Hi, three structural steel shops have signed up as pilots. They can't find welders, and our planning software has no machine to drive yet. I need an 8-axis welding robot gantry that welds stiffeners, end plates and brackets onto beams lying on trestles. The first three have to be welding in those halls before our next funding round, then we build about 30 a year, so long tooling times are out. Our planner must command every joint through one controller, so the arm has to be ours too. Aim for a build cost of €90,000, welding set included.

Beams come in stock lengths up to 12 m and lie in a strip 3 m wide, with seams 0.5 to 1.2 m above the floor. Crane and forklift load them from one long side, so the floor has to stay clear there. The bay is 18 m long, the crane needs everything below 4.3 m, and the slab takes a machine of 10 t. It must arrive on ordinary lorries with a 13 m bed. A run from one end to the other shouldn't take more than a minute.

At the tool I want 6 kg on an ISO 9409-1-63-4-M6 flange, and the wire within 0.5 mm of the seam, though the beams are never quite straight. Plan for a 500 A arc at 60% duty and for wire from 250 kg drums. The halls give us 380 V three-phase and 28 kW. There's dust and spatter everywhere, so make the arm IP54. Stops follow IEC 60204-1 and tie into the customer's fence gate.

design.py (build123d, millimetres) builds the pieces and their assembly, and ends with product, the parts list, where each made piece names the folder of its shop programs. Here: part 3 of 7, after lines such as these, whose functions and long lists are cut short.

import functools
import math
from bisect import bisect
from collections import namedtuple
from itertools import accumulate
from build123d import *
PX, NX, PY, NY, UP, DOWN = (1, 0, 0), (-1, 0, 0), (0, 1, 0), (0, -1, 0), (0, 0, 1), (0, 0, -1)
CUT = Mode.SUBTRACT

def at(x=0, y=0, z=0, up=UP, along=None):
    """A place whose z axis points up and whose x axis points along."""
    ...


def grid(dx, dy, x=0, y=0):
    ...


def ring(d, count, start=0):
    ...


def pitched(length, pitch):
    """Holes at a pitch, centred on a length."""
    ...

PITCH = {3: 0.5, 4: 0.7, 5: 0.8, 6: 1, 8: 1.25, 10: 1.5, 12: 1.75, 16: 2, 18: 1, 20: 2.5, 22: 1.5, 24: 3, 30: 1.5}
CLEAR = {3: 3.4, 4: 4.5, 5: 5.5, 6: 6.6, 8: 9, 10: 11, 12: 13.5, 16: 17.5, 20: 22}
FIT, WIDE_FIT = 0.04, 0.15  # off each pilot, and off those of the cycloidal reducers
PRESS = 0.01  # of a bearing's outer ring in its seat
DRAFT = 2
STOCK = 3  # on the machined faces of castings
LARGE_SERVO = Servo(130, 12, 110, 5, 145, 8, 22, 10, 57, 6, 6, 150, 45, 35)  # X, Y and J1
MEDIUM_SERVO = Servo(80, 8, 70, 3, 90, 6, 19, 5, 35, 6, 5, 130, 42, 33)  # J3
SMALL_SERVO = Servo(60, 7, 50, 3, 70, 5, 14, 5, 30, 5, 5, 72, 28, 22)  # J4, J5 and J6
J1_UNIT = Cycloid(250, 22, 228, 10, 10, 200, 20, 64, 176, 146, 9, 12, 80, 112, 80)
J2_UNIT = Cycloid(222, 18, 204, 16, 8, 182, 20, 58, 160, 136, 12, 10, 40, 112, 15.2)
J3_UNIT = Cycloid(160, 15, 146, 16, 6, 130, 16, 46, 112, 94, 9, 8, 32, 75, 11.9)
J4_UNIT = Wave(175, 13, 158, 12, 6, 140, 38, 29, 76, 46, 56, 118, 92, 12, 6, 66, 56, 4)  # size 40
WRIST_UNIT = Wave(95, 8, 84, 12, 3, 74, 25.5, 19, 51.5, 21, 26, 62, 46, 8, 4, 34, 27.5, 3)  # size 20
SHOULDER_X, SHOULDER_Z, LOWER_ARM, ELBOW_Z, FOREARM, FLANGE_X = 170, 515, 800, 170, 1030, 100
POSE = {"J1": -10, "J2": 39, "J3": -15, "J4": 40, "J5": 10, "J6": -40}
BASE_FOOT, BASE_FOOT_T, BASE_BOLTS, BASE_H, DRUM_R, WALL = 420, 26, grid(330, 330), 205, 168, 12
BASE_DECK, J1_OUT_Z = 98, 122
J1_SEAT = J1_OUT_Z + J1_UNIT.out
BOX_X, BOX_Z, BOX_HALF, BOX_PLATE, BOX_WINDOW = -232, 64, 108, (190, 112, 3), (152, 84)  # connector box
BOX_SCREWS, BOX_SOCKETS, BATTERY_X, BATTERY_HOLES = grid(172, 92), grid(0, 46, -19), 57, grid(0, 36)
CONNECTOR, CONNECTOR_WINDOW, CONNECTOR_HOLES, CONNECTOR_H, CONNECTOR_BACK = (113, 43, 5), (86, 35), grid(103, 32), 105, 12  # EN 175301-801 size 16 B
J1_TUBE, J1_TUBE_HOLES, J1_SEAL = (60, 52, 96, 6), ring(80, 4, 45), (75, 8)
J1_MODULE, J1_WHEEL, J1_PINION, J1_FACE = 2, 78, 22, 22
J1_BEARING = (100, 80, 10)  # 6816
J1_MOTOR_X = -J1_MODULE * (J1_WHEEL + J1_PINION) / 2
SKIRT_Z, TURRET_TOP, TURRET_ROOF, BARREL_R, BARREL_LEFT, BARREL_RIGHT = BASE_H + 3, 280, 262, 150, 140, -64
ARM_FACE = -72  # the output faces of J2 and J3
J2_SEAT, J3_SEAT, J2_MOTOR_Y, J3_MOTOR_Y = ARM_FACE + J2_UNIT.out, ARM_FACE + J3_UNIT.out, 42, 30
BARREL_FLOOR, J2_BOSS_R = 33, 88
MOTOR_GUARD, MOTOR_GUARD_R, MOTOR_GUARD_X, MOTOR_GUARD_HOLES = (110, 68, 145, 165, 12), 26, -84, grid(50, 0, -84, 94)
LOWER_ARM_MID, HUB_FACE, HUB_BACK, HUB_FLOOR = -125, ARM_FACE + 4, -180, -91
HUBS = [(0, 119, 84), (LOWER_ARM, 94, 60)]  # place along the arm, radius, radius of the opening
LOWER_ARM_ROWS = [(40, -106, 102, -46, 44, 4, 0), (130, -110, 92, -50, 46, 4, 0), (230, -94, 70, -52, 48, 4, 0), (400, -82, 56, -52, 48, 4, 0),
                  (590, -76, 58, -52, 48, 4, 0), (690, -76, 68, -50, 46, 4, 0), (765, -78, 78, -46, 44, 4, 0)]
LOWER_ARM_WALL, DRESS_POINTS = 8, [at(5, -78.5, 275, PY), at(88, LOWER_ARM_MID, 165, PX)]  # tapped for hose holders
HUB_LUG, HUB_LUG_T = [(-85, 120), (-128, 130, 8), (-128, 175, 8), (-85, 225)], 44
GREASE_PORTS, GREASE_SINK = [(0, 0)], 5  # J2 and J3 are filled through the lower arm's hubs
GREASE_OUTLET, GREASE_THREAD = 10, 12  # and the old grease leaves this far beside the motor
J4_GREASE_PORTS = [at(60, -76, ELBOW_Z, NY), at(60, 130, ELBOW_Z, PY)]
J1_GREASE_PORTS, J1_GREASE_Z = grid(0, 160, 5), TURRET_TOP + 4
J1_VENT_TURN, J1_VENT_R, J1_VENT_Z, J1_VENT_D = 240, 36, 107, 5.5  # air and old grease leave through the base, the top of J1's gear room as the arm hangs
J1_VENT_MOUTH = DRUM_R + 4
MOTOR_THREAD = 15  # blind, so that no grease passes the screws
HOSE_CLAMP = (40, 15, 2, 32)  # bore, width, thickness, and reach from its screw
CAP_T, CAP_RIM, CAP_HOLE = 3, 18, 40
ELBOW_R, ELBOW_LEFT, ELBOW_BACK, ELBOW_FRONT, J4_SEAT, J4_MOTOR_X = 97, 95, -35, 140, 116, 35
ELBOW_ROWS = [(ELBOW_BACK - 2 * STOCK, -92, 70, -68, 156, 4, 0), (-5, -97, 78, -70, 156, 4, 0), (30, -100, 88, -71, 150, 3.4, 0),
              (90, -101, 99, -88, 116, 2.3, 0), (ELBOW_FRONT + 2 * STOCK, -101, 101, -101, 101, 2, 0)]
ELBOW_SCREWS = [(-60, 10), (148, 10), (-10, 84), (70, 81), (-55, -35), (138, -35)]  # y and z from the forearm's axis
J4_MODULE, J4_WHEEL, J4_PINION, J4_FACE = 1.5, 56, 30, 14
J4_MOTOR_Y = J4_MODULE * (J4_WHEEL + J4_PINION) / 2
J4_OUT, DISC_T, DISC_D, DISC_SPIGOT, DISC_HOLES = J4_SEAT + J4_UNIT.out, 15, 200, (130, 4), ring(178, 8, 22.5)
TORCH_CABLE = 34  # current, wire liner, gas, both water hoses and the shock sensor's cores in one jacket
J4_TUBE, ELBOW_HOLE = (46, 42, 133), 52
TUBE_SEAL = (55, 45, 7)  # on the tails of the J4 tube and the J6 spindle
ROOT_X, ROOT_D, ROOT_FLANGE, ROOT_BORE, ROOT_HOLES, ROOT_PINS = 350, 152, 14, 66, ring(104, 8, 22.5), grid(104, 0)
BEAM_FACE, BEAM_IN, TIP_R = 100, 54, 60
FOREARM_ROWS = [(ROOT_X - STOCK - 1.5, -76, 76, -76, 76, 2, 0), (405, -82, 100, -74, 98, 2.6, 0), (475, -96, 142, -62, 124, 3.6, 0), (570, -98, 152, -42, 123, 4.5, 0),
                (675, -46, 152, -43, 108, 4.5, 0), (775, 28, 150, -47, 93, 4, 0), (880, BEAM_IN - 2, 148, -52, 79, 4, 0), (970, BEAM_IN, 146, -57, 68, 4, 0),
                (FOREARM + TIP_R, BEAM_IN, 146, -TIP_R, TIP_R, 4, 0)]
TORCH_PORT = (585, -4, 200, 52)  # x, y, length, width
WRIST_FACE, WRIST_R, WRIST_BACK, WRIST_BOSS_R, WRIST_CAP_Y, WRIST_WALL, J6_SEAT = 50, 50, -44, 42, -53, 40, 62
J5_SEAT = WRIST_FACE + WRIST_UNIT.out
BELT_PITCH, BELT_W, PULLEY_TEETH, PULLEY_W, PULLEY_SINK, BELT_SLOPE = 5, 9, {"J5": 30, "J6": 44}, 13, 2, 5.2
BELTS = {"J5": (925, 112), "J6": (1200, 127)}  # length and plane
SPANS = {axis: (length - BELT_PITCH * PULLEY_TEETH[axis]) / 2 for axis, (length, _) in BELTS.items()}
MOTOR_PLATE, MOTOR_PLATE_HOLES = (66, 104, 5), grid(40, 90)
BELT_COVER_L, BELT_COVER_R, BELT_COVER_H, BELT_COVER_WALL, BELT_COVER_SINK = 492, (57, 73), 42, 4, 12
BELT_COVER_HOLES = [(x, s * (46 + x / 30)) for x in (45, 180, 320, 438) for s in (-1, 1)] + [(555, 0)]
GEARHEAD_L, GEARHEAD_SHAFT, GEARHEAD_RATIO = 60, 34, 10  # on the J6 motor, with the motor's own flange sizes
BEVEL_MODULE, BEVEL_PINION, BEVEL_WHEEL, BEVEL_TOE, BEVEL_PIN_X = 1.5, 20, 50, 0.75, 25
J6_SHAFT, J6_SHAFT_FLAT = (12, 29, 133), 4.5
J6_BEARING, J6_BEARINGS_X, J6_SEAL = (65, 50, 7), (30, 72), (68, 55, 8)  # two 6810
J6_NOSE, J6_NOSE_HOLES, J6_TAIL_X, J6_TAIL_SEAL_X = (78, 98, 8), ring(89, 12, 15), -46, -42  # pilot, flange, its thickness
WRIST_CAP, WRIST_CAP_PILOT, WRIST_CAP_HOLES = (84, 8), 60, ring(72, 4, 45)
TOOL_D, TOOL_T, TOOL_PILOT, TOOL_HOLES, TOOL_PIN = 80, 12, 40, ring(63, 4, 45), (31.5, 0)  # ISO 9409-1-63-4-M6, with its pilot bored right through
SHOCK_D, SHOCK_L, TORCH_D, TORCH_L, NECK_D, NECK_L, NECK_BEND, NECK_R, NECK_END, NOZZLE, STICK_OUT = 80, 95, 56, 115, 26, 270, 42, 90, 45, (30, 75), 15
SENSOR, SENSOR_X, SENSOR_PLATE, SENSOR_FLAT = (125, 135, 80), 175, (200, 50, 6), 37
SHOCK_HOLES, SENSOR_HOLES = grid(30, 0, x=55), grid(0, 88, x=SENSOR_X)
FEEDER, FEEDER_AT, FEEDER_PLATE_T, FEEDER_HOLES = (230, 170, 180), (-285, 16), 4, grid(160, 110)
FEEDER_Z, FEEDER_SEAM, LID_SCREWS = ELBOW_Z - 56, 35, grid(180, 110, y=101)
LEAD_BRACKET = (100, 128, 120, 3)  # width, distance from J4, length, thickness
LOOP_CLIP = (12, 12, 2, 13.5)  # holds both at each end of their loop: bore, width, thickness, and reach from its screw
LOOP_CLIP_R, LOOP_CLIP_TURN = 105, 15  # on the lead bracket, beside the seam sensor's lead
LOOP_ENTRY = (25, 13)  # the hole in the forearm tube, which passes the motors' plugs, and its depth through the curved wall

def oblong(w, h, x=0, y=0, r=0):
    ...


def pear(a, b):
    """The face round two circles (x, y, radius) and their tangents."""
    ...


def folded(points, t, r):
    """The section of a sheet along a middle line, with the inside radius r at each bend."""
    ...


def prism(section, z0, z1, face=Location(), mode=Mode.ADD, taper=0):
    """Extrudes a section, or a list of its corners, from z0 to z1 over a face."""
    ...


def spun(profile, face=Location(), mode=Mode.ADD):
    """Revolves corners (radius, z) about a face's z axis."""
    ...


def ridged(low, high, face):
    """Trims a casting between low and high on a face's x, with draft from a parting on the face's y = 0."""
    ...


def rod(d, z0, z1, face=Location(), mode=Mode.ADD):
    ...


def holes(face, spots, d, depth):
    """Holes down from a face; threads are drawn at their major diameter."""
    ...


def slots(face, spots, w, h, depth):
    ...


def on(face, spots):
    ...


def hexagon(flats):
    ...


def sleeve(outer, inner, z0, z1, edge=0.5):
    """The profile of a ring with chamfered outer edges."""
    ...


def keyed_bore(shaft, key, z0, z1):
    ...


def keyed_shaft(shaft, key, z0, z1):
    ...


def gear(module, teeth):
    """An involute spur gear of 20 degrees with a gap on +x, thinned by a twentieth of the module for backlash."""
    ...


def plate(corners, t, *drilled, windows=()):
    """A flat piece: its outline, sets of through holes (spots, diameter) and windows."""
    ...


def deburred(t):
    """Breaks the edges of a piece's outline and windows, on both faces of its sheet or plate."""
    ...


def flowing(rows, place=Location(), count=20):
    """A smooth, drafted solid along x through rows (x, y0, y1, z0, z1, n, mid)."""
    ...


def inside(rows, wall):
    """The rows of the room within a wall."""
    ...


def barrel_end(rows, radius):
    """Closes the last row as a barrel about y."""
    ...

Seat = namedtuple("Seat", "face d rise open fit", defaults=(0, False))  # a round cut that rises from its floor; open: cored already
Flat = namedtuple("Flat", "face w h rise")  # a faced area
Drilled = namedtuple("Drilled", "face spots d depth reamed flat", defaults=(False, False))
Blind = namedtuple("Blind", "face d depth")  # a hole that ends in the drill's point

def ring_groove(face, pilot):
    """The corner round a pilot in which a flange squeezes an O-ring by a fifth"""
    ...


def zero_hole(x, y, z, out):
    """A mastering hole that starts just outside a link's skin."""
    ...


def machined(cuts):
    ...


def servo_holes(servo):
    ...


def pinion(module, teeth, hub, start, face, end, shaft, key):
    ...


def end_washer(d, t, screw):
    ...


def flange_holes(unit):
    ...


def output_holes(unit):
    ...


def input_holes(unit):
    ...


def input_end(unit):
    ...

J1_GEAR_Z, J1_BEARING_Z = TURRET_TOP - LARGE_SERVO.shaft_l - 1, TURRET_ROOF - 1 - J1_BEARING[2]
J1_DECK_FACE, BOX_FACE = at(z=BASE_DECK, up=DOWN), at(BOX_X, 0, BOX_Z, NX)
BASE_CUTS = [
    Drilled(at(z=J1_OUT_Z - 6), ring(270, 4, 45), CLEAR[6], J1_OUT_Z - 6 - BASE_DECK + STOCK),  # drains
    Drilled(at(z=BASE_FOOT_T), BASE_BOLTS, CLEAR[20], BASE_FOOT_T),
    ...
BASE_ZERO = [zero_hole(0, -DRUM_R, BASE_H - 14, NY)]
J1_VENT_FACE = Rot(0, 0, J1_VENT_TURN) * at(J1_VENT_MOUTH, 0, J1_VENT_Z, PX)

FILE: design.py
BASE_VENT = [  # from the carrier's hollow into the deck, and out between two carrier screws to a plug
    Blind(J1_VENT_FACE, 8 - PITCH[8], J1_VENT_MOUTH - J1_VENT_R),
    Blind(Rot(0, 0, J1_VENT_TURN) * at(J1_VENT_R, 0, J1_OUT_Z), J1_VENT_D, J1_OUT_Z - J1_VENT_Z),
    Drilled(J1_VENT_FACE, [(0, 0)], 8, GREASE_THREAD),
]


@functools.cache
def arm_base_skin():
    r = DRUM_R
    with BuildPart() as skin:
        prism(oblong(BASE_FOOT, BASE_FOOT, r=45), -STOCK, BASE_FOOT_T + 2, taper=DRAFT)
        fillet(skin.faces().sort_by(Axis.Z)[-1].edges(), 5)
        spun([(0, 10), (r + 36, 10), (r + 35, BASE_FOOT_T), (r + 5, BASE_FOOT_T + 45, 60), (r, BASE_H, 3), (r - WALL, BASE_H, 3), (r - WALL - 3, J1_OUT_Z - 6, 8),
              (104, J1_OUT_Z - 6, 4), (100, J1_OUT_Z + 4 + STOCK), (0, J1_OUT_Z + 4 + STOCK)])
        prism([(BOX_X - 5.5, -BOX_HALF, 12), (-120, -BOX_HALF), (-160, -45), (-160, 45), (-120, BOX_HALF), (BOX_X - 5.5, BOX_HALF, 12)], -STOCK, 2 * BOX_Z - 4, taper=1.5)
    return skin.part

@functools.cache
def arm_base_core():
    with BuildPart() as core:  # skirt, deck and boss thicken in turn toward the boss's riser
        spun([(0, -STOCK), (DRUM_R + 24, -STOCK), (DRUM_R + 23, 15, 10), (DRUM_R - WALL, BASE_FOOT_T + 40, 60), (DRUM_R - WALL - 1, BASE_DECK - STOCK, 8),
              (27, BASE_DECK - STOCK), (25, J1_OUT_Z + 25), (0, J1_OUT_Z + 25)])
        prism(oblong(*BOX_WINDOW, r=10), -100, 12, BOX_FACE)
    return core.part


def casting(skin, core, cuts):
    with BuildPart() as link:
        add(skin)
        add(core, mode=CUT)
        machined(cuts)
    return link.part


def make_arm_base():
    return casting(arm_base_skin(), arm_base_core(), BASE_CUTS + BASE_VENT + BASE_ZERO)


BATTERY_SCREWS = [(BATTERY_X + x, y) for x, y in BATTERY_HOLES]
CONNECTOR_SCREWS = [(x + u, y + v) for x, y in BOX_SOCKETS for u, v in CONNECTOR_HOLES]


def make_connector_plate():
    windows = [oblong(*CONNECTOR_WINDOW, *spot, 3) for spot in BOX_SOCKETS]
    return plate(oblong(*BOX_PLATE[:2], r=6), BOX_PLATE[2], (BOX_SCREWS + BATTERY_SCREWS, CLEAR[5]), (CONNECTOR_SCREWS, 4), windows=windows)


def make_arm_connector():
    w, h, t = CONNECTOR
    with BuildPart() as connector:
        prism(oblong(w, h, r=4), 0, t)
        prism(oblong(w - 20, h, r=5), t, 29)
        prism(oblong(w - 22, h - 2, r=5), 29, CONNECTOR_H - 20)  # the plug's hood
        for place in on(at(), grid(40, 0)):
            prism(hexagon(30), CONNECTOR_H - 20, CONNECTOR_H, place)  # cable glands
        prism(oblong(*(side - 2 for side in CONNECTOR_WINDOW), r=3), -CONNECTOR_BACK, 0)  # contact insert
        holes(at(z=t), CONNECTOR_HOLES, CLEAR[4], t)
    return connector.part


def make_encoder_battery():
    with BuildPart() as pack:
        prism(oblong(34, 48, r=4), 0, 56)
        holes(at(z=10), BATTERY_HOLES, 5, 10)
    return pack.part


def make_j1_cable_tube():
    d, bore, flange, t = J1_TUBE
    with BuildPart() as tube:
        spun(sleeve(d - FIT, bore, -t, TURRET_TOP + 14 - BASE_DECK, 1))
        spun(sleeve(flange, bore, -t, 0))
        holes(at(), J1_TUBE_HOLES, CLEAR[5], t)
    return tube.part


# ---------------------------------------------------------------- turret

J1_UNIT_FACE, J1_MOTOR_FACE = at(z=J1_SEAT, up=DOWN), at(J1_MOTOR_X, 0, TURRET_TOP)
J2_UNIT_FACE, J2_MOTOR_FACE = at(SHOULDER_X, J2_SEAT, SHOULDER_Z, NY), at(SHOULDER_X, J2_MOTOR_Y, SHOULDER_Z, PY)


def grease_outlet(servo):
    return [(0, -servo.frame / 2 - GREASE_OUTLET)]


def gear_seats(unit, unit_face, servo, motor_face, wall):
    """A wall with a reducer on one side and its motor on the other."""
    return [
        Seat(unit_face, unit.flange + 4, STOCK + 2, unit.pilot - 12),
        Seat(unit_face * Pos(0, 0, -unit.sunk - 2), unit.pilot, unit.sunk + 2, 0, True),
        Drilled(unit_face, flange_holes(unit), unit.screw, 2 * unit.screw + 4),
        Seat(motor_face, round(1.4 * servo.frame), STOCK + 2),
        Seat(unit_face * Pos(0, 0, -wall - STOCK - 1), servo.pilot, wall + STOCK - unit.sunk - 1, 0, True),  # the motor's pilot, in line with the reducer's
        Drilled(motor_face, servo_holes(servo), servo.screw, MOTOR_THREAD),
        Drilled(motor_face, grease_outlet(servo), 8, GREASE_THREAD),
        Drilled(motor_face, grease_outlet(servo), CLEAR[5], wall - unit.sunk),
        ring_groove(unit_face, unit.pilot),
        ring_groove(motor_face, servo.pilot),
    ]


TURRET_CUTS = [
    Drilled(at(z=TURRET_TOP + 5), grid(30, 284, 5), CLEAR[6], TURRET_TOP + 5 - TURRET_ROOF),  # drains
    Drilled(at(z=J1_GREASE_Z + 1), J1_GREASE_PORTS, 8, J1_GREASE_Z + 1 - TURRET_ROOF),
    Seat(J1_UNIT_FACE, 280, 2 * STOCK, 160),
    Seat(J1_UNIT_FACE * Pos(0, 0, -J1_UNIT.sunk - 2), J1_UNIT.pilot, J1_UNIT.sunk + 2, 160, True),
    Seat(at(z=TURRET_ROOF - 1, up=DOWN), J1_BEARING[0] - PRESS, J1_BEARING[2], 50, True),
    Seat(at(z=TURRET_ROOF, up=DOWN), J1_BEARING[0] - 7, 1, 50),
    Seat(at(z=TURRET_ROOF + J1_SEAL[1], up=DOWN), J1_SEAL[0], J1_SEAL[1], 50, True),
    Seat(at(z=TURRET_TOP + 14, up=DOWN), J1_TUBE[0] + 2, TURRET_TOP + 14 - TURRET_ROOF - J1_SEAL[1], 50),
    Drilled(J1_UNIT_FACE, flange_holes(J1_UNIT), J1_UNIT.screw, 22),
    Flat(at(-105, 0, TURRET_TOP), 156, 2 * DRUM_R + 4, 12),
    Seat(J1_MOTOR_FACE * Pos(0, 0, -LARGE_SERVO.pilot_h - 1), LARGE_SERVO.pilot, LARGE_SERVO.pilot_h + 1, 0, True),
    Drilled(J1_MOTOR_FACE, servo_holes(LARGE_SERVO), LARGE_SERVO.screw, MOTOR_THREAD),
    ring_groove(J1_UNIT_FACE, J1_UNIT.pilot),
    ring_groove(J1_MOTOR_FACE, LARGE_SERVO.pilot),
    Drilled(at(z=TURRET_TOP), MOTOR_GUARD_HOLES, 12, 21),
    *gear_seats(J2_UNIT, J2_UNIT_FACE, LARGE_SERVO, J2_MOTOR_FACE, J2_MOTOR_Y - J2_SEAT),
]
TURRET_ZERO = [zero_hole(0, -DRUM_R, SKIRT_Z + 14, NY), zero_hole(SHOULDER_X + BARREL_R + 1, BARREL_RIGHT + 16, SHOULDER_Z, PX)]


def cheek(a, b, left, right, edge):
    """A drafted web round two circles (x, z, radius), parted on y = 0."""
    with BuildPart() as web:
        prism(pear(a, b), 0, -right, at(up=NY), taper=DRAFT)
        prism(pear((a[0], -a[1], a[2]), (b[0], -b[1], b[2])), 0, left, at(up=PY), taper=DRAFT)
        sides = web.faces().sort_by(Axis.Y)
        fillet(sides[0].edges() + sides[-1].edges(), edge)
    return web.part


def reducer_pocket(unit, face, radius):
    """The cast recess that a reducer's seat is cut in."""
    r, floor = unit.pilot / 2 - STOCK, max(STOCK - unit.sunk - 2, face.position.Y + 1)
    spun([(0, floor), (r - 1, floor, 3), (r, STOCK, 2), (radius - 2, STOCK, 3), (radius + 1, 80), (0, 80)], face, CUT)


@functools.cache
def turret_skin():
    r, skirt = DRUM_R, SKIRT_Z
    with BuildPart() as drum:
        spun([(0, J1_SEAT - STOCK), (134, J1_SEAT - STOCK), (134, skirt), (r, skirt), (r - 1, TURRET_TOP + 7, 14), (0, TURRET_TOP + 7)])
        ridged(0, TURRET_TOP + 6.5, at(up=PX, along=UP))
    with BuildPart() as skin:
        add(cheek((SHOULDER_X, SHOULDER_Z, BARREL_R + 3), (105, TURRET_TOP - 10, 60), BARREL_LEFT, BARREL_RIGHT, 7))
        spun([(0, skirt + 30), (r - 10, skirt + 30), (r - 6, TURRET_TOP - 14), (340, 410), (400, 700), (0, 700)], mode=Mode.INTERSECT)  # the neck flares out of the drum
        add(drum.part)
        prism(pear((SHOULDER_X, -SHOULDER_Z, BARREL_R - 17), (118, -345, 48)), BARREL_FLOOR, BARREL_LEFT + 1, at(up=PY), CUT, -DRAFT)
        spun([(0, BARREL_FLOOR - J2_MOTOR_Y - 1), (J2_BOSS_R + 2, BARREL_FLOOR - J2_MOTOR_Y - 1), (J2_BOSS_R, STOCK, 2), (0, STOCK)], J2_MOTOR_FACE)
        reducer_pocket(J2_UNIT, J2_UNIT_FACE, BARREL_R - 13)
        prism(pear((88, 335, 36), (158, 330, 30)), 2, 80, at(up=NY), CUT, -DRAFT)  # lightening pocket
    return skin.part


@functools.cache
def turret_core():
    low = J1_SEAT - STOCK
    with BuildPart() as core:
        spun([(0, low - 30), (DRUM_R + 8, low - 30), (DRUM_R + 8, SKIRT_Z), (DRUM_R - WALL, SKIRT_Z), (DRUM_R - WALL, TURRET_ROOF, 6), (128, TURRET_ROOF, 6), (128, low), (96, low),
              (96, TURRET_ROOF, 6), (62, TURRET_ROOF, 3), (60, J1_BEARING_Z), (27, J1_BEARING_Z), (27, TURRET_TOP + 30), (0, TURRET_TOP + 30)])
        prism(oblong(24, 70, -126, r=10), SKIRT_Z - 6, TURRET_TOP, mode=CUT)  # wall behind the pinion
        for place, depth in zip(on(J1_MOTOR_FACE, servo_holes(LARGE_SERVO)), (27, 38, 38, 27)):
            spun([(0, -depth), (12, -depth, 5), (12, 0), (0, 0)], place, CUT)  # screw bosses
        spun([(0, J1_GEAR_Z - 13), (29, J1_GEAR_Z - 13, 4), (29, TURRET_TOP + 30), (0, TURRET_TOP + 30)], at(J1_MOTOR_X))
    return core.part


def make_turret():
    return casting(turret_skin(), turret_core(), TURRET_CUTS + TURRET_ZERO)


def make_j1_pinion():
    servo = LARGE_SERVO
    return pinion(J1_MODULE, J1_PINION, 36, servo.shoulder, servo.shaft_l + 1 - J1_FACE, servo.shaft_l + 1, servo.shaft, servo.key)


def make_j1_pinion_washer():
    return end_washer(30, 3, LARGE_SERVO.end_screw)


def make_lifting_bracket():
    w, inner, outer, h, t = MOTOR_GUARD
    with BuildPart() as bracket:
        prism(folded([(inner, t / 2), (outer, t / 2), (outer, h)], t, MOTOR_GUARD_R), MOTOR_GUARD_X - w / 2, MOTOR_GUARD_X + w / 2, at(up=PX))
        holes(at(z=t), MOTOR_GUARD_HOLES, CLEAR[12], t)
        holes(at(MOTOR_GUARD_X, outer + t / 2, h - 25, PY), [(0, 0)], CLEAR[16], t)
    return bracket.part


# ---------------------------------------------------------------- lower arm: from the shoulder's axis, z along the arm

LOWER_ARM_PLANE = at(0, LOWER_ARM_MID, 0, PY, UP)


def cap_holes(opening):
    return ring(2 * opening + CAP_RIM, 6)


LOWER_ARM_CUTS = [cut for (z, r, opening), unit in zip(HUBS, (J2_UNIT, J3_UNIT)) for cut in (
    Seat(at(0, HUB_FACE, z, PY), 2 * r + 6, 2 * STOCK),
    Seat(at(0, ARM_FACE, z, PY), unit.face, HUB_FACE - ARM_FACE, 0, True),
    Seat(at(0, HUB_BACK, z, NY), 2 * (opening + CAP_RIM) + 4, STOCK + 5, 2 * opening - 10),
    Seat(at(0, HUB_FLOOR, z, NY), 2 * opening - 6, STOCK + 1),
    Drilled(at(0, HUB_FLOOR, z, NY), output_holes(unit), CLEAR[unit.out_screw], ARM_FACE - HUB_FLOOR),
    Drilled(at(0, HUB_BACK, z, NY), cap_holes(opening), 5, WALL + 1),
)] + [Seat(DRESS_POINTS[0], 26, 10)]
LOWER_ARM_ZERO = [zero_hole(out[0] * (r - 2), ARM_FACE - 10, z, out) for (z, r, _), out in zip(HUBS, (PX, NX))]
GREASE_FACES = [at(0, HUB_FLOOR + GREASE_SINK, z, NY) for z, _, _ in HUBS]
LOWER_ARM_HOLES = ([Drilled(face, GREASE_PORTS, 8, ARM_FACE - HUB_FLOOR - 2 * GREASE_SINK) for face in GREASE_FACES]
                   + [Drilled(face * Pos(0, 0, 6), [(0, 0)], 12, 28) for face in DRESS_POINTS])


@functools.cache
def lower_arm_skin():
    near, far, sunk = (y - LOWER_ARM_MID for y in (HUB_FACE + STOCK, HUB_BACK - STOCK, ARM_FACE - GREASE_SINK))
    with BuildPart() as skin:
        add(flowing(LOWER_ARM_ROWS, LOWER_ARM_PLANE))
        for z, r, _ in HUBS:
            spun([(0, far), (r - 3, far, 11), (r, 3), (r - 2, near, 5), (28, near), (25, sunk, 3), (0, sunk)], at(0, LOWER_ARM_MID, z, PY))
        for way in (NY, PY):
            prism([(x, -way[1] * z, *r) for x, z, *r in HUB_LUG], 0, HUB_LUG_T / 2, at(0, LOWER_ARM_MID, 0, way), taper=DRAFT)
    return skin.part


@functools.cache
def lower_arm_core():
    floor, rim = HUB_FLOOR - STOCK, HUB_BACK + WALL
    with BuildPart() as core:
        add(flowing([(z, x0, x1, y0, y1 if 200 < z < LOWER_ARM - 200 else y1 - 11, *rest) for z, x0, x1, y0, y1, *rest in inside(LOWER_ARM_ROWS, LOWER_ARM_WALL)], LOWER_ARM_PLANE))
        for z, r, opening in HUBS:  # each hub's wall thickens toward its floor, which the riser feeds
            spun([(0, HUB_BACK - 10), (opening, HUB_BACK - 10), (opening + 1, rim), (r - WALL - 2, rim, 5), (r - WALL - 4, floor, 8),
                  (28, floor), (25, HUB_FLOOR + GREASE_SINK, 3), (0, HUB_FLOOR + GREASE_SINK)], at(0, 0, z, PY))
        for face in DRESS_POINTS:
            spun([(0, -14), (12, -14, 3), (20, 2), (0, 2)], face, CUT)
    return core.part


def make_lower_arm():
    return casting(lower_arm_skin(), lower_arm_core(), LOWER_ARM_CUTS + LOWER_ARM_HOLES + LOWER_ARM_ZERO)


def hub_cap(opening):
    with BuildPart() as cap:
        rod(2 * (opening + CAP_RIM), 0, CAP_T)
        holes(at(z=CAP_T), cap_holes(opening), CLEAR[5], CAP_T)
        rod(CAP_HOLE, 0, CAP_T, mode=CUT)
    return cap.part


def make_shoulder_cap():
    return hub_cap(HUBS[0][2])


def make_elbow_cap():
    return hub_cap(HUBS[1][2])


def make_hose_clamp(size=HOSE_CLAMP):
    bore, w, t, reach = size
    loop = at(reach, 0, bore / 2 + t + 0.5, PY)
    with BuildPart() as clamp:
        prism(oblong(reach + w / 2, w, reach / 2 - w / 4), 0, t)
        rod(bore + 2 * t, -w / 2, w / 2, loop)
        rod(bore, -w / 2, w / 2, loop, CUT)
        rod(CLEAR[5], 0, t, mode=CUT)
    return clamp.part


def make_grommet(hole, t, lip=4):
    r = hole / 2
    with BuildPart() as grommet:
        spun([(r - 4, -3), (r + lip, -3), (r + lip, 0), (r, 0), (r, t), (r + lip, t), (r + lip, t + 3), (r - 4, t + 3)])
    return grommet.part


# ---------------------------------------------------------------- elbow: from its axis, x along the forearm

ELBOW_PLANE = at(0, 0, ELBOW_Z, PY)
J3_UNIT_FACE, J3_MOTOR_FACE = at(0, J3_SEAT, 0, NY), at(0, J3_MOTOR_Y, 0, PY)
J4_UNIT_FACE, J4_MOTOR_FACE = at(J4_SEAT, 0, ELBOW_Z, PX), at(J4_MOTOR_X, J4_MOTOR_Y, ELBOW_Z, NX)
ELBOW_BACK_FACE, J4_SEAL_FACE = at(ELBOW_BACK, 0, ELBOW_Z, NX), at(J4_MOTOR_X + TUBE_SEAL[2], 0, ELBOW_Z, NX)
ELBOW_BACK_HOLES = [(y, -z) for y, z in ELBOW_SCREWS]
ELBOW_CUTS = [
    *gear_seats(J3_UNIT, J3_UNIT_FACE, MEDIUM_SERVO, J3_MOTOR_FACE, J3_MOTOR_Y - J3_SEAT),
    Seat(at(ELBOW_FRONT, 0, ELBOW_Z, PX), 216, STOCK + 3, 90),
    Seat(J4_UNIT_FACE, J4_UNIT.flange + 3, ELBOW_FRONT - J4_SEAT, 90),
    Seat(J4_UNIT_FACE * Pos(0, 0, -J4_UNIT.sunk - 1.5), J4_UNIT.pilot, J4_UNIT.sunk + 1.5, 90, True),
    Drilled(J4_UNIT_FACE, flange_holes(J4_UNIT), J4_UNIT.screw, 15),
    ring_groove(J4_UNIT_FACE, J4_UNIT.pilot),
    Flat(ELBOW_BACK_FACE * Pos(44, -11), 240, 178, 18),
    Seat(J4_MOTOR_FACE, 90, STOCK + 1),
    Seat(J4_MOTOR_FACE * Pos(0, 0, -42), SMALL_SERVO.pilot, 42, 0, True),
    Drilled(J4_MOTOR_FACE, servo_holes(SMALL_SERVO), SMALL_SERVO.screw, 11),
    ring_groove(J4_MOTOR_FACE, SMALL_SERVO.pilot),
    Seat(J4_SEAL_FACE, TUBE_SEAL[0], TUBE_SEAL[2] + STOCK + 1, 40, True),
    Seat(J4_SEAL_FACE * Pos(0, 0, -6), TUBE_SEAL[1] + 4, 6, 40),
    Drilled(ELBOW_BACK_FACE, ELBOW_BACK_HOLES, 5, 14),
    *(cut for face in J4_GREASE_PORTS for cut in (Seat(face, 16, 10), Drilled(face, [(0, 0)], 8, 18))),
]
ELBOW_ZERO = [zero_hole(-ELBOW_R, BARREL_RIGHT + 16, 0, NX), zero_hole(ELBOW_FRONT - 10, 0, ELBOW_Z + DISC_D / 2 + 1, UP)]


@functools.cache
def elbow_skin():
    with BuildPart() as skin:
        add(flowing(ELBOW_ROWS, ELBOW_PLANE))
        ridged(ELBOW_BACK - 5.8, ELBOW_FRONT + 5, at())
        add(cheek((0, 0, ELBOW_R + 2), (52, 112, 58), ELBOW_LEFT, BARREL_RIGHT, 6))
        reducer_pocket(J3_UNIT, J3_UNIT_FACE, ELBOW_R - 12)
        spun([(0, STOCK), (74, STOCK, 8), (80, 170), (0, 170)], J3_MOTOR_FACE, CUT)
    return skin.part


@functools.cache
def elbow_core():
    first, second, third, *_ = rows = inside(ELBOW_ROWS, WALL + 3)
    pilot, flange = J4_UNIT.pilot / 2 - STOCK, (J4_UNIT.flange - STOCK) / 2
    with BuildPart() as core:
        add(flowing(rows, ELBOW_PLANE))
        prism(oblong(400, 400), J4_MOTOR_X + 11, J4_SEAT - 24, at(0, 0, ELBOW_Z, PX), Mode.INTERSECT)  # the gears' room
        add(flowing([(first[0] - 30, *first[1:]), first, second, (J4_MOTOR_X - STOCK, *third[1:])], ELBOW_PLANE))
        spun([(0, 0), (21, 0), (21, J4_SEAT - 36), (pilot, J4_SEAT - 36), (pilot, J4_SEAT + STOCK, 3),
              (flange, J4_SEAT + STOCK, 3), (flange, ELBOW_FRONT + 35), (0, ELBOW_FRONT + 37)], at(0, 0, ELBOW_Z, PX))
    return core.part


def make_elbow_housing():
    return casting(elbow_skin(), elbow_core(), ELBOW_CUTS + ELBOW_ZERO)


def make_j4_pinion():
    servo = SMALL_SERVO
    return pinion(J4_MODULE, J4_PINION, 30, servo.shoulder, servo.shaft_l - 1 - J4_FACE, servo.shaft_l + 1, servo.shaft, servo.key)


def make_small_end_washer():
    return end_washer(18, 2, SMALL_SERVO.end_screw)


J4_WHEEL_X = J4_MOTOR_X + SMALL_SERVO.shaft_l - J4_FACE
J4_WHEEL_WEB = J4_SEAT + input_end(J4_UNIT) - J4_WHEEL_X
J4_WHEEL_SINK = 4.5  # the screws' heads lie within the gear


def make_j4_gear():
    with BuildPart() as wheel:
        prism(gear(J4_MODULE, J4_WHEEL), 0, J4_FACE)
        rod(J4_UNIT.hub + 8, J4_FACE, J4_WHEEL_WEB + 3)
        rod(J4_UNIT.hub, J4_WHEEL_WEB, J4_WHEEL_WEB + 3, mode=CUT)
        rod(J4_UNIT.bore, 0, J4_WHEEL_WEB, mode=CUT)
        holes(at(z=J4_WHEEL_WEB), input_holes(J4_UNIT), CLEAR[J4_UNIT.in_screw], J4_WHEEL_WEB)
        holes(at(up=DOWN), input_holes(J4_UNIT), 7.5, J4_WHEEL_SINK)
    return wheel.part


def make_j4_output_disc():
    r, spigot, top, pilot = DISC_D / 2, (DISC_SPIGOT[0] - FIT) / 2, DISC_T + DISC_SPIGOT[1], J4_UNIT.face / 2
    with BuildPart() as disc:  # drawn from the reducer's output face
        spun([(J4_TUBE[0] / 2, 2), (J4_UNIT.shaft / 2 + 3, 2), (J4_UNIT.shaft / 2 + 3, 0), (pilot, 0), (pilot, -2.5), (pilot + 0.5, -3), (r - 1, -3), (r, -2), (r, DISC_T - 1), (r - 1, DISC_T), (spigot, DISC_T),
              (spigot, top - 0.5), (spigot - 0.5, top), (J4_TUBE[0] / 2 + 0.5, top), (J4_TUBE[0] / 2, top - 0.5)])
        holes(at(z=top), output_holes(J4_UNIT), CLEAR[J4_UNIT.out_screw], top)
        holes(at(z=DISC_T), DISC_HOLES, 8, DISC_T + 3)
    return disc.part


def make_j4_cable_tube():
    r, bore, length, land = J4_TUBE[0] / 2, J4_TUBE[1] / 2, J4_TUBE[2], (TUBE_SEAL[1] - FIT) / 2
    with BuildPart() as tube:  # pressed into the output disc; its tail runs in the gear room's seal
        spun([(bore + 0.5, -length), (land - 0.4, -length), (land, 1.5 - length), (land, -17), (r + 0.03, -15), (r + 0.03, 0), (r + 3.5, 0), (r + 3.5, 3.5), (r + 3, 4),
              (bore + 2, 4), (bore, 2), (bore, 1 - length)])
    return tube.part


TUBE_L = ROOT_X - J4_OUT - DISC_T
FOREARM_TUBE_ZERO = [zero_hole(0, DISC_D / 2, ROOT_FLANGE / 2, PY)]
LOOP_CLIP_EYE = Pos(LOOP_CLIP[3], 0, LOOP_CLIP[0] / 2 + LOOP_CLIP[2] + 0.5)
LOOP_CLIP_SEAT = Rot(0, 0, LOOP_CLIP_TURN) * at(LOOP_CLIP[3], LOOP_CLIP_R, LEAD_BRACKET[2] + LEAD_BRACKET[3] / 2, along=NX)
FOREARM_TUBE_ENTRY = Drilled(Pos(0, 0, ROOT_FLANGE) * LOOP_CLIP_SEAT * LOOP_CLIP_EYE * at(y=LOOP_CLIP_R - ROOT_D / 2, up=NY), [(0, 0)], *LOOP_ENTRY)


def make_forearm_tube():
    r, bore = DISC_D / 2, DISC_SPIGOT[0] / 2
    with BuildPart() as tube:
        spun([(bore + 0.5, 0), (r - 1, 0), (r, 1), (r, ROOT_FLANGE - 2), (r - 2, ROOT_FLANGE), (ROOT_D / 2, ROOT_FLANGE, 3), (ROOT_D / 2, TUBE_L - 1), (ROOT_D / 2 - 1, TUBE_L),
              (ROOT_BORE / 2, TUBE_L), (ROOT_BORE / 2, TUBE_L - ROOT_FLANGE), (bore, TUBE_L - ROOT_FLANGE), (bore, 0.5)])
        holes(at(z=ROOT_FLANGE), DISC_HOLES, CLEAR[8], ROOT_FLANGE)
        holes(at(z=TUBE_L), ROOT_HOLES, CLEAR[8], ROOT_FLANGE)
        holes(at(z=TUBE_L), ROOT_PINS, 8, ROOT_FLANGE)
        machined(FOREARM_TUBE_ZERO + [FOREARM_TUBE_ENTRY])
    return tube.part


@deburred(FEEDER_PLATE_T)
def make_feeder_bracket():
    t, reach, top = FEEDER_PLATE_T, FEEDER_AT[0] - FEEDER[0] / 2, ELBOW_Z + 93
    with BuildPart() as bracket:  # its short leg covers the back of the elbow housing
        prism(folded([(ELBOW_BACK - t / 2, top), (ELBOW_BACK - t / 2, FEEDER_Z - t / 2), (reach, FEEDER_Z - t / 2)], t, t), -157, 69, at(up=NY))
        prism([(-69, 0), (157, 0), (157, top, 50), (-69, top, 35)], reach, 0, at(up=PX), Mode.INTERSECT)
        prism([(0, -69), (0, 157), (-90, 157, 20), (-170, 95, 20), (reach, 95, 10), (reach, -69, 10)], 0, top, mode=Mode.INTERSECT)
        holes(ELBOW_BACK_FACE * Pos(0, 0, t), ELBOW_BACK_HOLES, CLEAR[5], t)
        holes(ELBOW_BACK_FACE * Pos(0, 0, t), [(0, 0)], ELBOW_HOLE, t)
        prism(oblong(SMALL_SERVO.frame + 4, SMALL_SERVO.frame + 4, J4_MOTOR_Y, r=12), 0, t, ELBOW_BACK_FACE, CUT)
        holes(at(*FEEDER_AT, FEEDER_Z), FEEDER_HOLES, CLEAR[6], t)
    return bracket.part


def make_lead_bracket():
    w, out, length, t = LEAD_BRACKET
    with BuildPart() as bracket:  # it goes under two screws of the forearm tube's flange
        prism(folded([(ROOT_D / 2 - 3, t / 2), (out, t / 2), (out, length), (ROOT_D / 2 + 8, length)], t, t), -w / 2, w / 2, at(up=PX))
        rod(ROOT_D + 8, 0, t, mode=CUT)
        holes(at(z=t), DISC_HOLES[1:3], CLEAR[8], t)
        slots(at(0, out + t / 2, length / 2, PY), grid(26, 60), 4, 10, t)  # for cable ties
        holes(LOOP_CLIP_SEAT, [(0, 0)], CLEAR[5], t)
    return bracket.part


LID_FACE, WIRE_INLET = at(y=FEEDER_SEAM, up=PY, along=NX), at(-FEEDER[0] / 2 - 35, -FEEDER_AT[1], ELBOW_Z - FEEDER_Z, NX)


def make_wire_feeder():
    length, w, h = FEEDER
    with BuildPart() as feeder:
        prism(oblong(length, h, y=h / 2, r=14), -FEEDER_SEAM, w / 2, at(up=NY))
        prism(oblong(length - 30, w - 20, r=8), 0, 20)
        spun(sleeve(44, 0, length / 2 - 1, length / 2 + 30, 3), at(0, -FEEDER_AT[1], ELBOW_Z - FEEDER_Z, PX))  # torch socket
        spun(sleeve(26, 0, length / 2 - 1, length / 2 + 35, 3), at(0, -FEEDER_AT[1], ELBOW_Z - FEEDER_Z, NX))  # wire inlet
        holes(at(z=12), FEEDER_HOLES, 6, 12)
        holes(LID_FACE, LID_SCREWS, 4, 12)
        holes(WIRE_INLET, [(0, 0)], 12, 15)
    return feeder.part


def make_feeder_lid():
    length, w, h = FEEDER
    with BuildPart() as lid:
        prism(oblong(length, h - 22, y=h / 2 + 11, r=20), -w / 2 - 10, -FEEDER_SEAM, at(up=NY))
        chamfer(lid.faces().sort_by(Axis.Y)[-1].edges(), 10)
        prism(oblong(length - 90, h - 100, y=h / 2 + 11, r=12), -w / 2 - 10, -w / 2 - 4, at(up=NY), CUT)
        holes(LID_FACE * Pos(0, 0, w), LID_SCREWS, CLEAR[4], w)
        holes(LID_FACE * Pos(0, 0, w), LID_SCREWS, 9, w - 4)
    return lid.part


def make_feeder_window():
    length, w, h = FEEDER
    with BuildPart() as window:
        prism(oblong(length - 90, h - 100, y=h / 2 + 11, r=12), -w / 2 - 7, -w / 2 - 4, at(up=NY))
    return window.part


def make_liner_coupling():
    with BuildPart() as coupling:
        spun([(0, -12), (6, -12), (6, 0), (22, 0), (22, 25), (14, 28), (12, 55), (0, 55)])
    return coupling.part


# ---------------------------------------------------------------- forearm: x along J4, from the elbow

BELT_FACE = at(FOREARM, BEAM_FACE, 0, PY, NX) * Rot(0, 0, BELT_SLOPE)  # on the wrist's axis, x toward the motors
J5_UNIT_FACE, ROOT_FACE = at(FOREARM, J5_SEAT, 0, NY), at(ROOT_X, up=NX)
MOTOR_PLATE_SCREWS = [(span + x, y) for span in SPANS.values() for x, y in MOTOR_PLATE_HOLES]
FOREARM_WALL, ROOT_WALL = 10, 22
FOREARM_CUTS = [
    Flat(at(740, BEAM_FACE, 30, PY), 720, 210, 8),
    Drilled(BELT_FACE, MOTOR_PLATE_SCREWS, 4, FOREARM_WALL + 2),
    Drilled(BELT_FACE, BELT_COVER_HOLES, 4, FOREARM_WALL + 2),
    Seat(J5_UNIT_FACE, WRIST_UNIT.flange + 3, J5_SEAT - BEAM_IN + 1),
    Seat(at(FOREARM, BEAM_FACE + 0.3, 0, NY), WRIST_UNIT.pilot, BEAM_FACE + 0.3 - J5_SEAT, 0, True),
    Drilled(J5_UNIT_FACE, flange_holes(WRIST_UNIT), WRIST_UNIT.screw, 9),
    Flat(ROOT_FACE, 170, 170, 2 * STOCK),
    Drilled(ROOT_FACE, ROOT_HOLES, 8, ROOT_WALL),
    Drilled(ROOT_FACE, ROOT_PINS, 8, ROOT_WALL, True),
]
FOREARM_ZERO = [zero_hole(FOREARM, BEAM_FACE - 10, -TIP_R, DOWN)]


@functools.cache
def forearm_skin():
    ridge, lean = BEAM_FACE + 6, 200 * math.tan(math.radians(1.5))
    with BuildPart() as skin:
        add(flowing(barrel_end(FOREARM_ROWS, TIP_R), count=44))
        ridged(ROOT_X - STOCK - 1, 2 * FOREARM, at(up=NY))
        prism([(ridge - lean, -200), (200, -200), (200, 200), (ridge - lean, 200), (ridge, 0.5)], 0, 2 * FOREARM, at(up=PX), CUT)  # the belt side, with stock and draft
    return skin.part


@functools.cache
def forearm_core():
    rows = inside(FOREARM_ROWS, 7)[:-1]
    x, y, length, width = TORCH_PORT
    with BuildPart() as core:
        add(flowing(rows, count=30))
        prism(oblong(580, 200, ROOT_X + ROOT_WALL + 290, BEAM_FACE - FOREARM_WALL - 100), -200, 200, mode=Mode.INTERSECT)
        rod(ROOT_BORE, ROOT_X - 35, ROOT_X + ROOT_WALL + 5, at(up=PX))
        prism(oblong(170, 72, sum(SPANS.values()) / 2, r=8), -FOREARM_WALL - 8, 12, BELT_FACE)  # the motors go in here
        prism(oblong(170, 50, 185, r=20), -FOREARM_WALL - 8, 12, BELT_FACE)
        prism(oblong(length, width, x, -y, width / 2 - 2), 15, 95, at(up=DOWN), taper=DRAFT)
    return core.part


def make_forearm():
    return casting(forearm_skin(), forearm_core(), FOREARM_CUTS + FOREARM_ZERO)


BELT_COVER_CUTS = [
    Flat(at(BELT_COVER_L / 2 + 8, up=DOWN), BELT_COVER_L + 140, 164, 2 * STOCK),
    Drilled(at(z=BELT_COVER_H), BELT_COVER_HOLES, CLEAR[4], BELT_COVER_H),
    Drilled(at(z=BELT_COVER_H), BELT_COVER_HOLES, 8.5, BELT_COVER_SINK, flat=True),
]


@functools.cache
def belt_cover_core():
    (tip, knee), wall = BELT_COVER_R, BELT_COVER_WALL
    with BuildPart() as room:
        prism(pear((0, 0, tip - wall - 1), (BELT_COVER_L, 0, knee - wall - 1)), -STOCK, BELT_COVER_H - wall, taper=DRAFT)
        fillet(room.faces().sort_by(Axis.Z)[-1].edges(), 4)
        for place in on(at(), BELT_COVER_HOLES):
            spun([(0, -STOCK), (7, -STOCK), (8.5, BELT_COVER_H), (0, BELT_COVER_H)], place, CUT)  # screw bosses
    return room.part

def belt_cover_skin():
    tip, knee = BELT_COVER_R
    with BuildPart() as skin:
        prism(pear((0, 0, tip), (BELT_COVER_L, 0, knee)), -STOCK, BELT_COVER_H, taper=DRAFT)
        fillet(skin.faces().sort_by(Axis.Z)[-1].edges(), 8)
    return skin.part


def make_belt_cover():
    return casting(belt_cover_skin(), belt_cover_core(), BELT_COVER_CUTS)


def make_wrist_motor_plate(hole=SMALL_SERVO.screw):
    w, h, t = MOTOR_PLATE
    tension = [oblong(9, CLEAR[4], x, y, CLEAR[4] / 2) for x, y in MOTOR_PLATE_HOLES]
    return plate(oblong(w, h, r=4), t, (servo_holes(SMALL_SERVO), hole), ([(0, 0)], SMALL_SERVO.pilot + 0.3), windows=tension)


def make_gearhead_plate():
    return make_wrist_motor_plate(CLEAR[SMALL_SERVO.screw])


GEARHEAD_BACK = at(z=-GEARHEAD_L, up=DOWN)


def make_gearhead_housing():
    servo = SMALL_SERVO
    with BuildPart() as housing:  # its output flange lies on z = 0
        prism(oblong(servo.frame, servo.frame, r=4), -GEARHEAD_L, 0)
        spun(sleeve(servo.pilot - FIT, 0, -1, servo.pilot_h))
        spun([(0, -GEARHEAD_L), (servo.pilot / 2, -GEARHEAD_L), (servo.pilot / 2, 4 - GEARHEAD_L), (13.1, 4 - GEARHEAD_L), (13.1, -26), (22.1, -26), (22.1, -12),
              (8.55, -12), (8.55, servo.pilot_h), (0, servo.pilot_h)], mode=CUT)
        for face in (at(), GEARHEAD_BACK):
            holes(face, servo_holes(servo), servo.screw, 12)
    return housing.part


def make_gearhead_output():
    with BuildPart() as shaft:
        rod(44, -25.7, -12.3)  # planet carrier
        rod(17, -12.3, SMALL_SERVO.shoulder)
        keyed_shaft(SMALL_SERVO.shaft, SMALL_SERVO.key, SMALL_SERVO.shoulder, GEARHEAD_SHAFT)
        rod(7, -25.7, -16, mode=CUT)
    return shaft.part


def make_gearhead_input():
    with BuildPart() as coupling:
        rod(26, SMALL_SERVO.shoulder - GEARHEAD_L, -26.2)
        rod(6, -26.2, -16.5)  # sun gear
        keyed_bore(SMALL_SERVO.shaft, SMALL_SERVO.key, -GEARHEAD_L, SMALL_SERVO.shaft_l + 1 - GEARHEAD_L)
    return coupling.part


def pulley_r(axis):
    return BELT_PITCH * PULLEY_TEETH[axis] / (2 * math.pi)


def pulley_rim(axis):
    """Teeth of 5 mm pitch between two flanges, centred on z = 0."""
    d, teeth = 2 * pulley_r(axis), PULLEY_TEETH[axis]
    rod(d - 1.14, 1 - PULLEY_W / 2, PULLEY_W / 2 - 1)
    holes(at(z=PULLEY_W / 2 - 1), ring(d - 2.4, teeth), 3.3, PULLEY_W - 2)
    for z in (-PULLEY_W / 2, PULLEY_W / 2 - 1):
        rod(d + 4, z, z + 1)


def make_motor_pulley(axis="J5"):
    with BuildPart() as pulley:
        pulley_rim(axis)
        keyed_bore(SMALL_SERVO.shaft, SMALL_SERVO.key, -PULLEY_W, PULLEY_W)
        rod(4, 0, 40, at(up=NX), CUT)
    return pulley.part


J5_PULLEY_HUB, J5_PULLEY_WEB = J5_SEAT - input_end(WRIST_UNIT) - BELTS["J5"][1], PULLEY_W / 2 - PULLEY_SINK


def make_j5_pulley():
    with BuildPart() as pulley:
        pulley_rim("J5")
        rod(WRIST_UNIT.hub + 6, J5_PULLEY_HUB - 3, 0)
        rod(WRIST_UNIT.hub, J5_PULLEY_HUB - 3, J5_PULLEY_HUB, mode=CUT)
        rod(WRIST_UNIT.hub + 1, J5_PULLEY_WEB, PULLEY_W, mode=CUT)  # the screws' heads stand above the bearing's seat
        rod(18, J5_PULLEY_HUB, PULLEY_W, mode=CUT)
        rod(21 - PRESS, J5_PULLEY_WEB - 5, PULLEY_W, mode=CUT)  # bearing 6801
        holes(at(z=J5_PULLEY_WEB), input_holes(WRIST_UNIT), CLEAR[3], 20)
    return pulley.part


J6_FLATS = [(J6_SHAFT[1], WRIST_WALL - 1), (J6_SHAFT[2] - 12, J6_SHAFT[2])]


def flatted_bore(z0, z1):
    """The bore that goes over the two flats at an end of the J6 drive shaft."""
    with BuildSketch(Plane.XY.offset(z0), mode=Mode.PRIVATE) as bore:
        Circle(J6_SHAFT[0] / 2)
        Rectangle(2 * J6_SHAFT_FLAT, J6_SHAFT[0] + 2, mode=Mode.INTERSECT)
    extrude(bore.sketch, amount=z1 - z0, mode=CUT)


def make_j6_pulley():
    hub = BELTS["J5"][1] + J5_PULLEY_WEB - BELTS["J6"][1]
    with BuildPart() as pulley:
        pulley_rim("J6")
        rod(14.8, hub, 0)
        flatted_bore(hub, PULLEY_W)
        rod(J6_SHAFT[0], hub, J6_FLATS[1][0] + 0.5 - BELTS["J6"][1], mode=CUT)
        rod(4, 0, 40, at(up=NX), CUT)
    return pulley.part


def make_belt(axis):
    span, land = SPANS[axis], pulley_r(axis) - 0.57
    with BuildPart() as belt:
        with BuildSketch(Plane.XY.offset(-BELT_W / 2)):
            with Locations((span / 2, 0)):
                SlotCenterToCenter(span, 2 * (pulley_r(axis) + 1.2))
                SlotCenterToCenter(span, 2 * land, mode=CUT)
            with Locations(*[(x, y) for x, _ in pitched(span, BELT_PITCH)[3:-3] for y in (0.5 - land, land - 0.5)]):
                Rectangle(2.8, 2.8)  # the teeth in mesh are left off
        extrude(amount=BELT_W)
    return belt.part


# ---------------------------------------------------------------- wrist: from its centre, x along J6

WRIST_SIDE, WRIST_CAP_FACE, J6_UNIT_FACE = at(0, WRIST_WALL, 0, NY), at(0, WRIST_CAP_Y, 0, NY), at(J6_SEAT, up=PX)
WRIST_CUTS = [
    Seat(at(0, WRIST_FACE + 3, 0, PY), 2 * WRIST_BOSS_R + 6, 2 * STOCK),
    Seat(at(0, WRIST_FACE, 0, PY), WRIST_UNIT.face, 3, 0, True),
    Seat(at(0, WRIST_FACE - 2, 0, PY), 30, 2),
    Seat(WRIST_CAP_FACE, 2 * WRIST_BOSS_R + 6, 2 * STOCK, 50),
    Seat(WRIST_SIDE, WRIST_CAP_PILOT, WRIST_WALL - WRIST_CAP_Y),
    Seat(WRIST_SIDE * Pos(0, 0, -9), 20, 9),
    Seat(WRIST_SIDE * Pos(0, 0, -6), 24 - PRESS, 6, 20, True),  # bearing 6901
    Drilled(at(0, WRIST_FACE, 0, PY), output_holes(WRIST_UNIT), CLEAR[WRIST_UNIT.out_screw], WRIST_FACE - WRIST_WALL),
    Drilled(WRIST_CAP_FACE, WRIST_CAP_HOLES, 4, 9),
    Drilled(WRIST_SIDE, output_holes(WRIST_UNIT), 7.5, WRIST_UNIT.out_screw, flat=True),
    ring_groove(WRIST_CAP_FACE, WRIST_CAP_PILOT),
    Seat(J6_UNIT_FACE, 2 * WRIST_R + 8, 2 * STOCK, 60),
    Seat(at(8, up=PX), J6_NOSE[0], J6_SEAT - 8, 60, True),
    ring_groove(J6_UNIT_FACE, J6_NOSE[0]),
    Seat(at(J6_TAIL_SEAL_X, up=PX), TUBE_SEAL[0], TUBE_SEAL[2] + 2, 38, True),
    Seat(at(J6_TAIL_X - 1, up=PX), TUBE_SEAL[1] + 1, J6_TAIL_SEAL_X - J6_TAIL_X + 1, 38),
    Drilled(J6_UNIT_FACE, J6_NOSE_HOLES, 3, 10),
]
WRIST_ZERO = [zero_hole(0, WRIST_FACE - 5, -WRIST_BOSS_R, DOWN), zero_hole(J6_SEAT - 8, 0, WRIST_R, UP)]


@functools.cache
def wrist_skin():
    front, side, cap = J6_SEAT + STOCK, WRIST_FACE + 3 + STOCK, WRIST_CAP_Y - STOCK
    with BuildPart() as skin:
        spun([(0, WRIST_BACK - 2), (WRIST_R - 2, WRIST_BACK, 18), (WRIST_R, 10), (WRIST_R, front + 1), (0, front + 1)], at(up=PX))
        rod(2 * WRIST_BOSS_R, cap - 1, side + 1, at(up=PY))
        ridged(2 * WRIST_BACK, front, at(up=NY))
        ridged(cap, side, at(up=PX))
    return skin.part


@functools.cache
def wrist_core():
    with BuildPart() as core:
        spun([(0, WRIST_BACK - 26), (19, WRIST_BACK - 25), (19, WRIST_BACK + 8), (33, WRIST_BACK + 9, 8), (33, J6_SEAT + 28), (0, J6_SEAT + 30)], at(up=PX))
        spun([(0, WRIST_CAP_Y - 27), (27, WRIST_CAP_Y - 25), (27, 0), (0, 0)], at(up=PY))
    return core.part


def make_wrist_housing():
    return casting(wrist_skin(), wrist_core(), WRIST_CUTS + WRIST_ZERO)


def make_wrist_cap():
    r, t = WRIST_CAP[0] / 2, WRIST_CAP[1]
    with BuildPart() as cap:
        spun([(0, -3), (29.4, -3), (29.9, -2.5), (29.9, 0), (r, 0), (r, t - 4), (r - 1, t - 3), (30, t - 3), (26, t), (0, t)])
        holes(at(z=t - 3), WRIST_CAP_HOLES, CLEAR[4], t - 3)
    return cap.part


def bevel_teeth(teeth, mate, back, turn=0):
    """A straight bevel gear of 20 degrees for shafts at a right angle, from its apex on the origin up to its back, with a tooth at an angle from +x."""
    m, cone, angle = BEVEL_MODULE, math.atan2(teeth, mate), math.radians(20)
    r, z, c, s = m * teeth / 2, m * mate / 2, math.cos(cone), math.sin(cone)
    involute = lambda a: math.tan(a) - a
    half = lambda h: (r / c + h) * (0.76 * m * c / r + involute(angle) - involute(math.acos(min(r * math.cos(angle) / (r + h * c), 1))))  # at a height on the back cone
    heights = [m * share for share in (-1.4, -0.6, -0.3, 0, 0.5, 1)]
    heel = [Vector(r + h * c, side * half(h), z - h * s) for side in (-1, 1) for h in heights[::-side]]
    tooth = Solid.make_loft([Wire.make_polygon(heel), Wire.make_polygon([p * BEVEL_TOE for p in heel])], ruled=True)
    root = (r - 1.25 * m * c, z + 1.25 * m * s)
    toe = [(BEVEL_TOE - 0.01) * v for v in root]
    spun([(0, toe[1]), tuple(toe), (1.01 * root[0], 1.01 * root[1]), (root[0] - 1, back), (0, back)])
    add([Rot(0, 0, turn + 360 * k / teeth) * tooth for k in range(teeth)])


def make_bevel_pinion():
    start, back = J6_FLATS[0]
    with BuildPart() as wheel:
        bevel_teeth(BEVEL_PINION, BEVEL_WHEEL, back)
        rod(15.6, start - 1, WRIST_WALL)
        flatted_bore(0, back)
        rod(J6_SHAFT[0], back, WRIST_WALL, mode=CUT)
    return wheel.part


BEVEL_PINS = [at(y=way[1] * (TOOL_PILOT / 2 + 0.5), z=BEVEL_PIN_X, up=way) for way in (PY, NY)]
BEVEL_PIN_HOLES = [Drilled(pin * Pos(0, 0, 11), [(0, 0)], 4, 12, True) for pin in BEVEL_PINS]
TOOL_ZERO = [zero_hole(-TOOL_D / 2, 0, FLANGE_X - TOOL_T / 2, NX)]
J6_SEAL_X = J6_BEARINGS_X[1] + J6_BEARING[2]


def make_bevel_wheel():
    bore, end = J6_BEARING[1], J6_BEARINGS_X[0]
    with BuildPart() as wheel:  # pushed up to take the bearings' play, then pinned
        bevel_teeth(BEVEL_WHEEL, BEVEL_PINION, BEVEL_PIN_X - 4, 90 - POSE["J6"] + 180 / BEVEL_WHEEL)
        rod(bore + 11, BEVEL_PIN_X - 5, end - 1)
        rod(bore + 4, BEVEL_PIN_X, end)
        rod(bore, 0, end, mode=CUT)
        machined(BEVEL_PIN_HOLES)
    return wheel.part


def make_j6_drive_shaft():
    d, start, end = J6_SHAFT
    with BuildPart() as shaft:
        spun(sleeve(d, 0, start, end))
        for z0, z1 in J6_FLATS:
            slots(at(z=z1), grid(2 * J6_SHAFT_FLAT + d, 0), d, d, z1 - z0)
        rod(5, start, start + 12, mode=CUT)
    return shaft.part


def make_j6_bearing_housing():
    pilot, flange, seat, mouth, nose = (J6_NOSE[0] - FIT) / 2, J6_NOSE[1] / 2, (J6_BEARING[0] - PRESS) / 2, J6_SEAL[0] / 2, TOOL_D / 2
    (rear, front), top, end = J6_BEARINGS_X, J6_SEAT + J6_NOSE[2], J6_SEAL_X + J6_SEAL[2]
    with BuildPart() as housing:  # z along J6, from the wrist's centre
        spun([(seat + 0.5, rear), (pilot - 1, rear), (pilot, rear + 1), (pilot, J6_SEAT), (flange, J6_SEAT), (flange, top - 0.5), (flange - 0.5, top), (nose, top), (nose, end - 1),
              (nose - 1, end), (mouth + 0.5, end), (mouth, end - 0.5), (mouth, J6_SEAL_X), (seat + 0.5, J6_SEAL_X), (seat, J6_SEAL_X - 0.5), (seat, front), (seat - 1.5, front),
              (seat - 1.5, rear + J6_BEARING[2]), (seat, rear + J6_BEARING[2]), (seat, rear + 0.5)])
        holes(at(z=top), J6_NOSE_HOLES, CLEAR[3], J6_NOSE[2])
    return housing.part


def make_tool_flange():
    r, bore, tail, seat, land = TOOL_D / 2, TOOL_PILOT / 2, (TUBE_SEAL[1] - FIT) / 2, (J6_BEARING[1] + PRESS) / 2, (J6_SEAL[1] - FIT) / 2
    back = FLANGE_X - TOOL_T
    with BuildPart() as flange:  # one with its hollow spindle, which takes the torch cable through the gear room; z along J6, from the wrist's centre
        spun([(bore + 1.2, J6_TAIL_X), (tail - 0.5, J6_TAIL_X), (tail, J6_TAIL_X + 1.5), (tail, 11), (seat - 0.5, 11), (seat, 12), (seat, J6_SEAL_X), (land - 0.5, J6_SEAL_X),
              (land, J6_SEAL_X + 1), (land, back), (r - 0.5, back), (r, back + 0.5), (r, FLANGE_X - 1), (r - 1, FLANGE_X), (bore + 0.5, FLANGE_X), (bore, FLANGE_X - 0.5), (bore, J6_TAIL_X + 4)])
        holes(at(z=FLANGE_X), TOOL_HOLES + [TOOL_PIN], 6, TOOL_T)
        machined(BEVEL_PIN_HOLES + TOOL_ZERO)
    return flange.part


# ---------------------------------------------------------------- torch: z from the tool flange, the neck bends toward +x

SENSOR_FACE = at(-SENSOR_FLAT, up=NX, along=UP)


def make_shock_sensor():
    r = SHOCK_D / 2
    with BuildPart() as sensor:
        spun([(TORCH_CABLE / 2 + 1, -5), (TOOL_PILOT / 2 - FIT, -5), (TOOL_PILOT / 2 - FIT, 0), (r, 0), (r, 24), (r - 3, 26), (r, 28), (r, SHOCK_L - 10), (r - 6, SHOCK_L), (15, SHOCK_L), (15, SHOCK_L - 20), (TORCH_CABLE / 2 + 1, SHOCK_L - 20)])
        holes(at(z=SHOCK_L), TOOL_HOLES, CLEAR[6], SHOCK_L)
        holes(at(z=SHOCK_L), TOOL_HOLES, 11, SHOCK_L - 10)
        holes(at(z=8), [TOOL_PIN], 6.05, 8)
        prism(oblong(2 * SHOCK_L, SHOCK_D), 0, 5, SENSOR_FACE, CUT)
        holes(SENSOR_FACE, SHOCK_HOLES, 6, 12)
    return sensor.part


def make_torch_body():
    r = TORCH_D / 2
    with BuildPart() as body:
        spun([(0, -18), (15, -18), (15, 0), (r + 3, 0), (r + 3, 35), (r, 45), (r - 3, TORCH_L), (0, TORCH_L)])
    return body.part


def make_torch_nut():
    with BuildPart() as nut:
        spun(sleeve(TORCH_D + 6, NECK_D, 0, 28, 3))
        holes(at(z=28), ring(TORCH_D + 12, 10), 10, 28)  # finger flutes
    return nut.part


NECK_TIP = Pos(NECK_R, 0, NECK_L) * Rot(0, NECK_BEND, 0) * Pos(-NECK_R, 0, NECK_END)


def make_torch_neck():
    with BuildPart() as neck:
        with BuildLine(Plane.XZ):
            straight = Line((0, 0), (0, NECK_L))
            bend = JernArc(straight @ 1, straight % 1, NECK_R, -NECK_BEND)
            Line(bend @ 1, bend @ 1 + (bend % 1) * NECK_END)
        with BuildSketch():
            Circle(NECK_D / 2)
            Circle(4, mode=CUT)
        sweep()
    return neck.part


def make_gas_nozzle():
    d, length = NOZZLE
    with BuildPart() as nozzle:
        spun([(5, 0), (d / 2, 0), (d / 2, 0.55 * length), (d / 2 - 3, length), (d / 2 - 5, length), (d / 2 - 3, 12), (5, 12)])
    return nozzle.part


def make_contact_tip():
    length = NOZZLE[1]
    with BuildPart() as tip:  # with the wire's end
        spun([(0, 0), (5, 0), (5, length - 14), (3, length - 2), (0.6, length - 2), (0.6, length + STICK_OUT), (0, length + STICK_OUT)])
    return tip.part
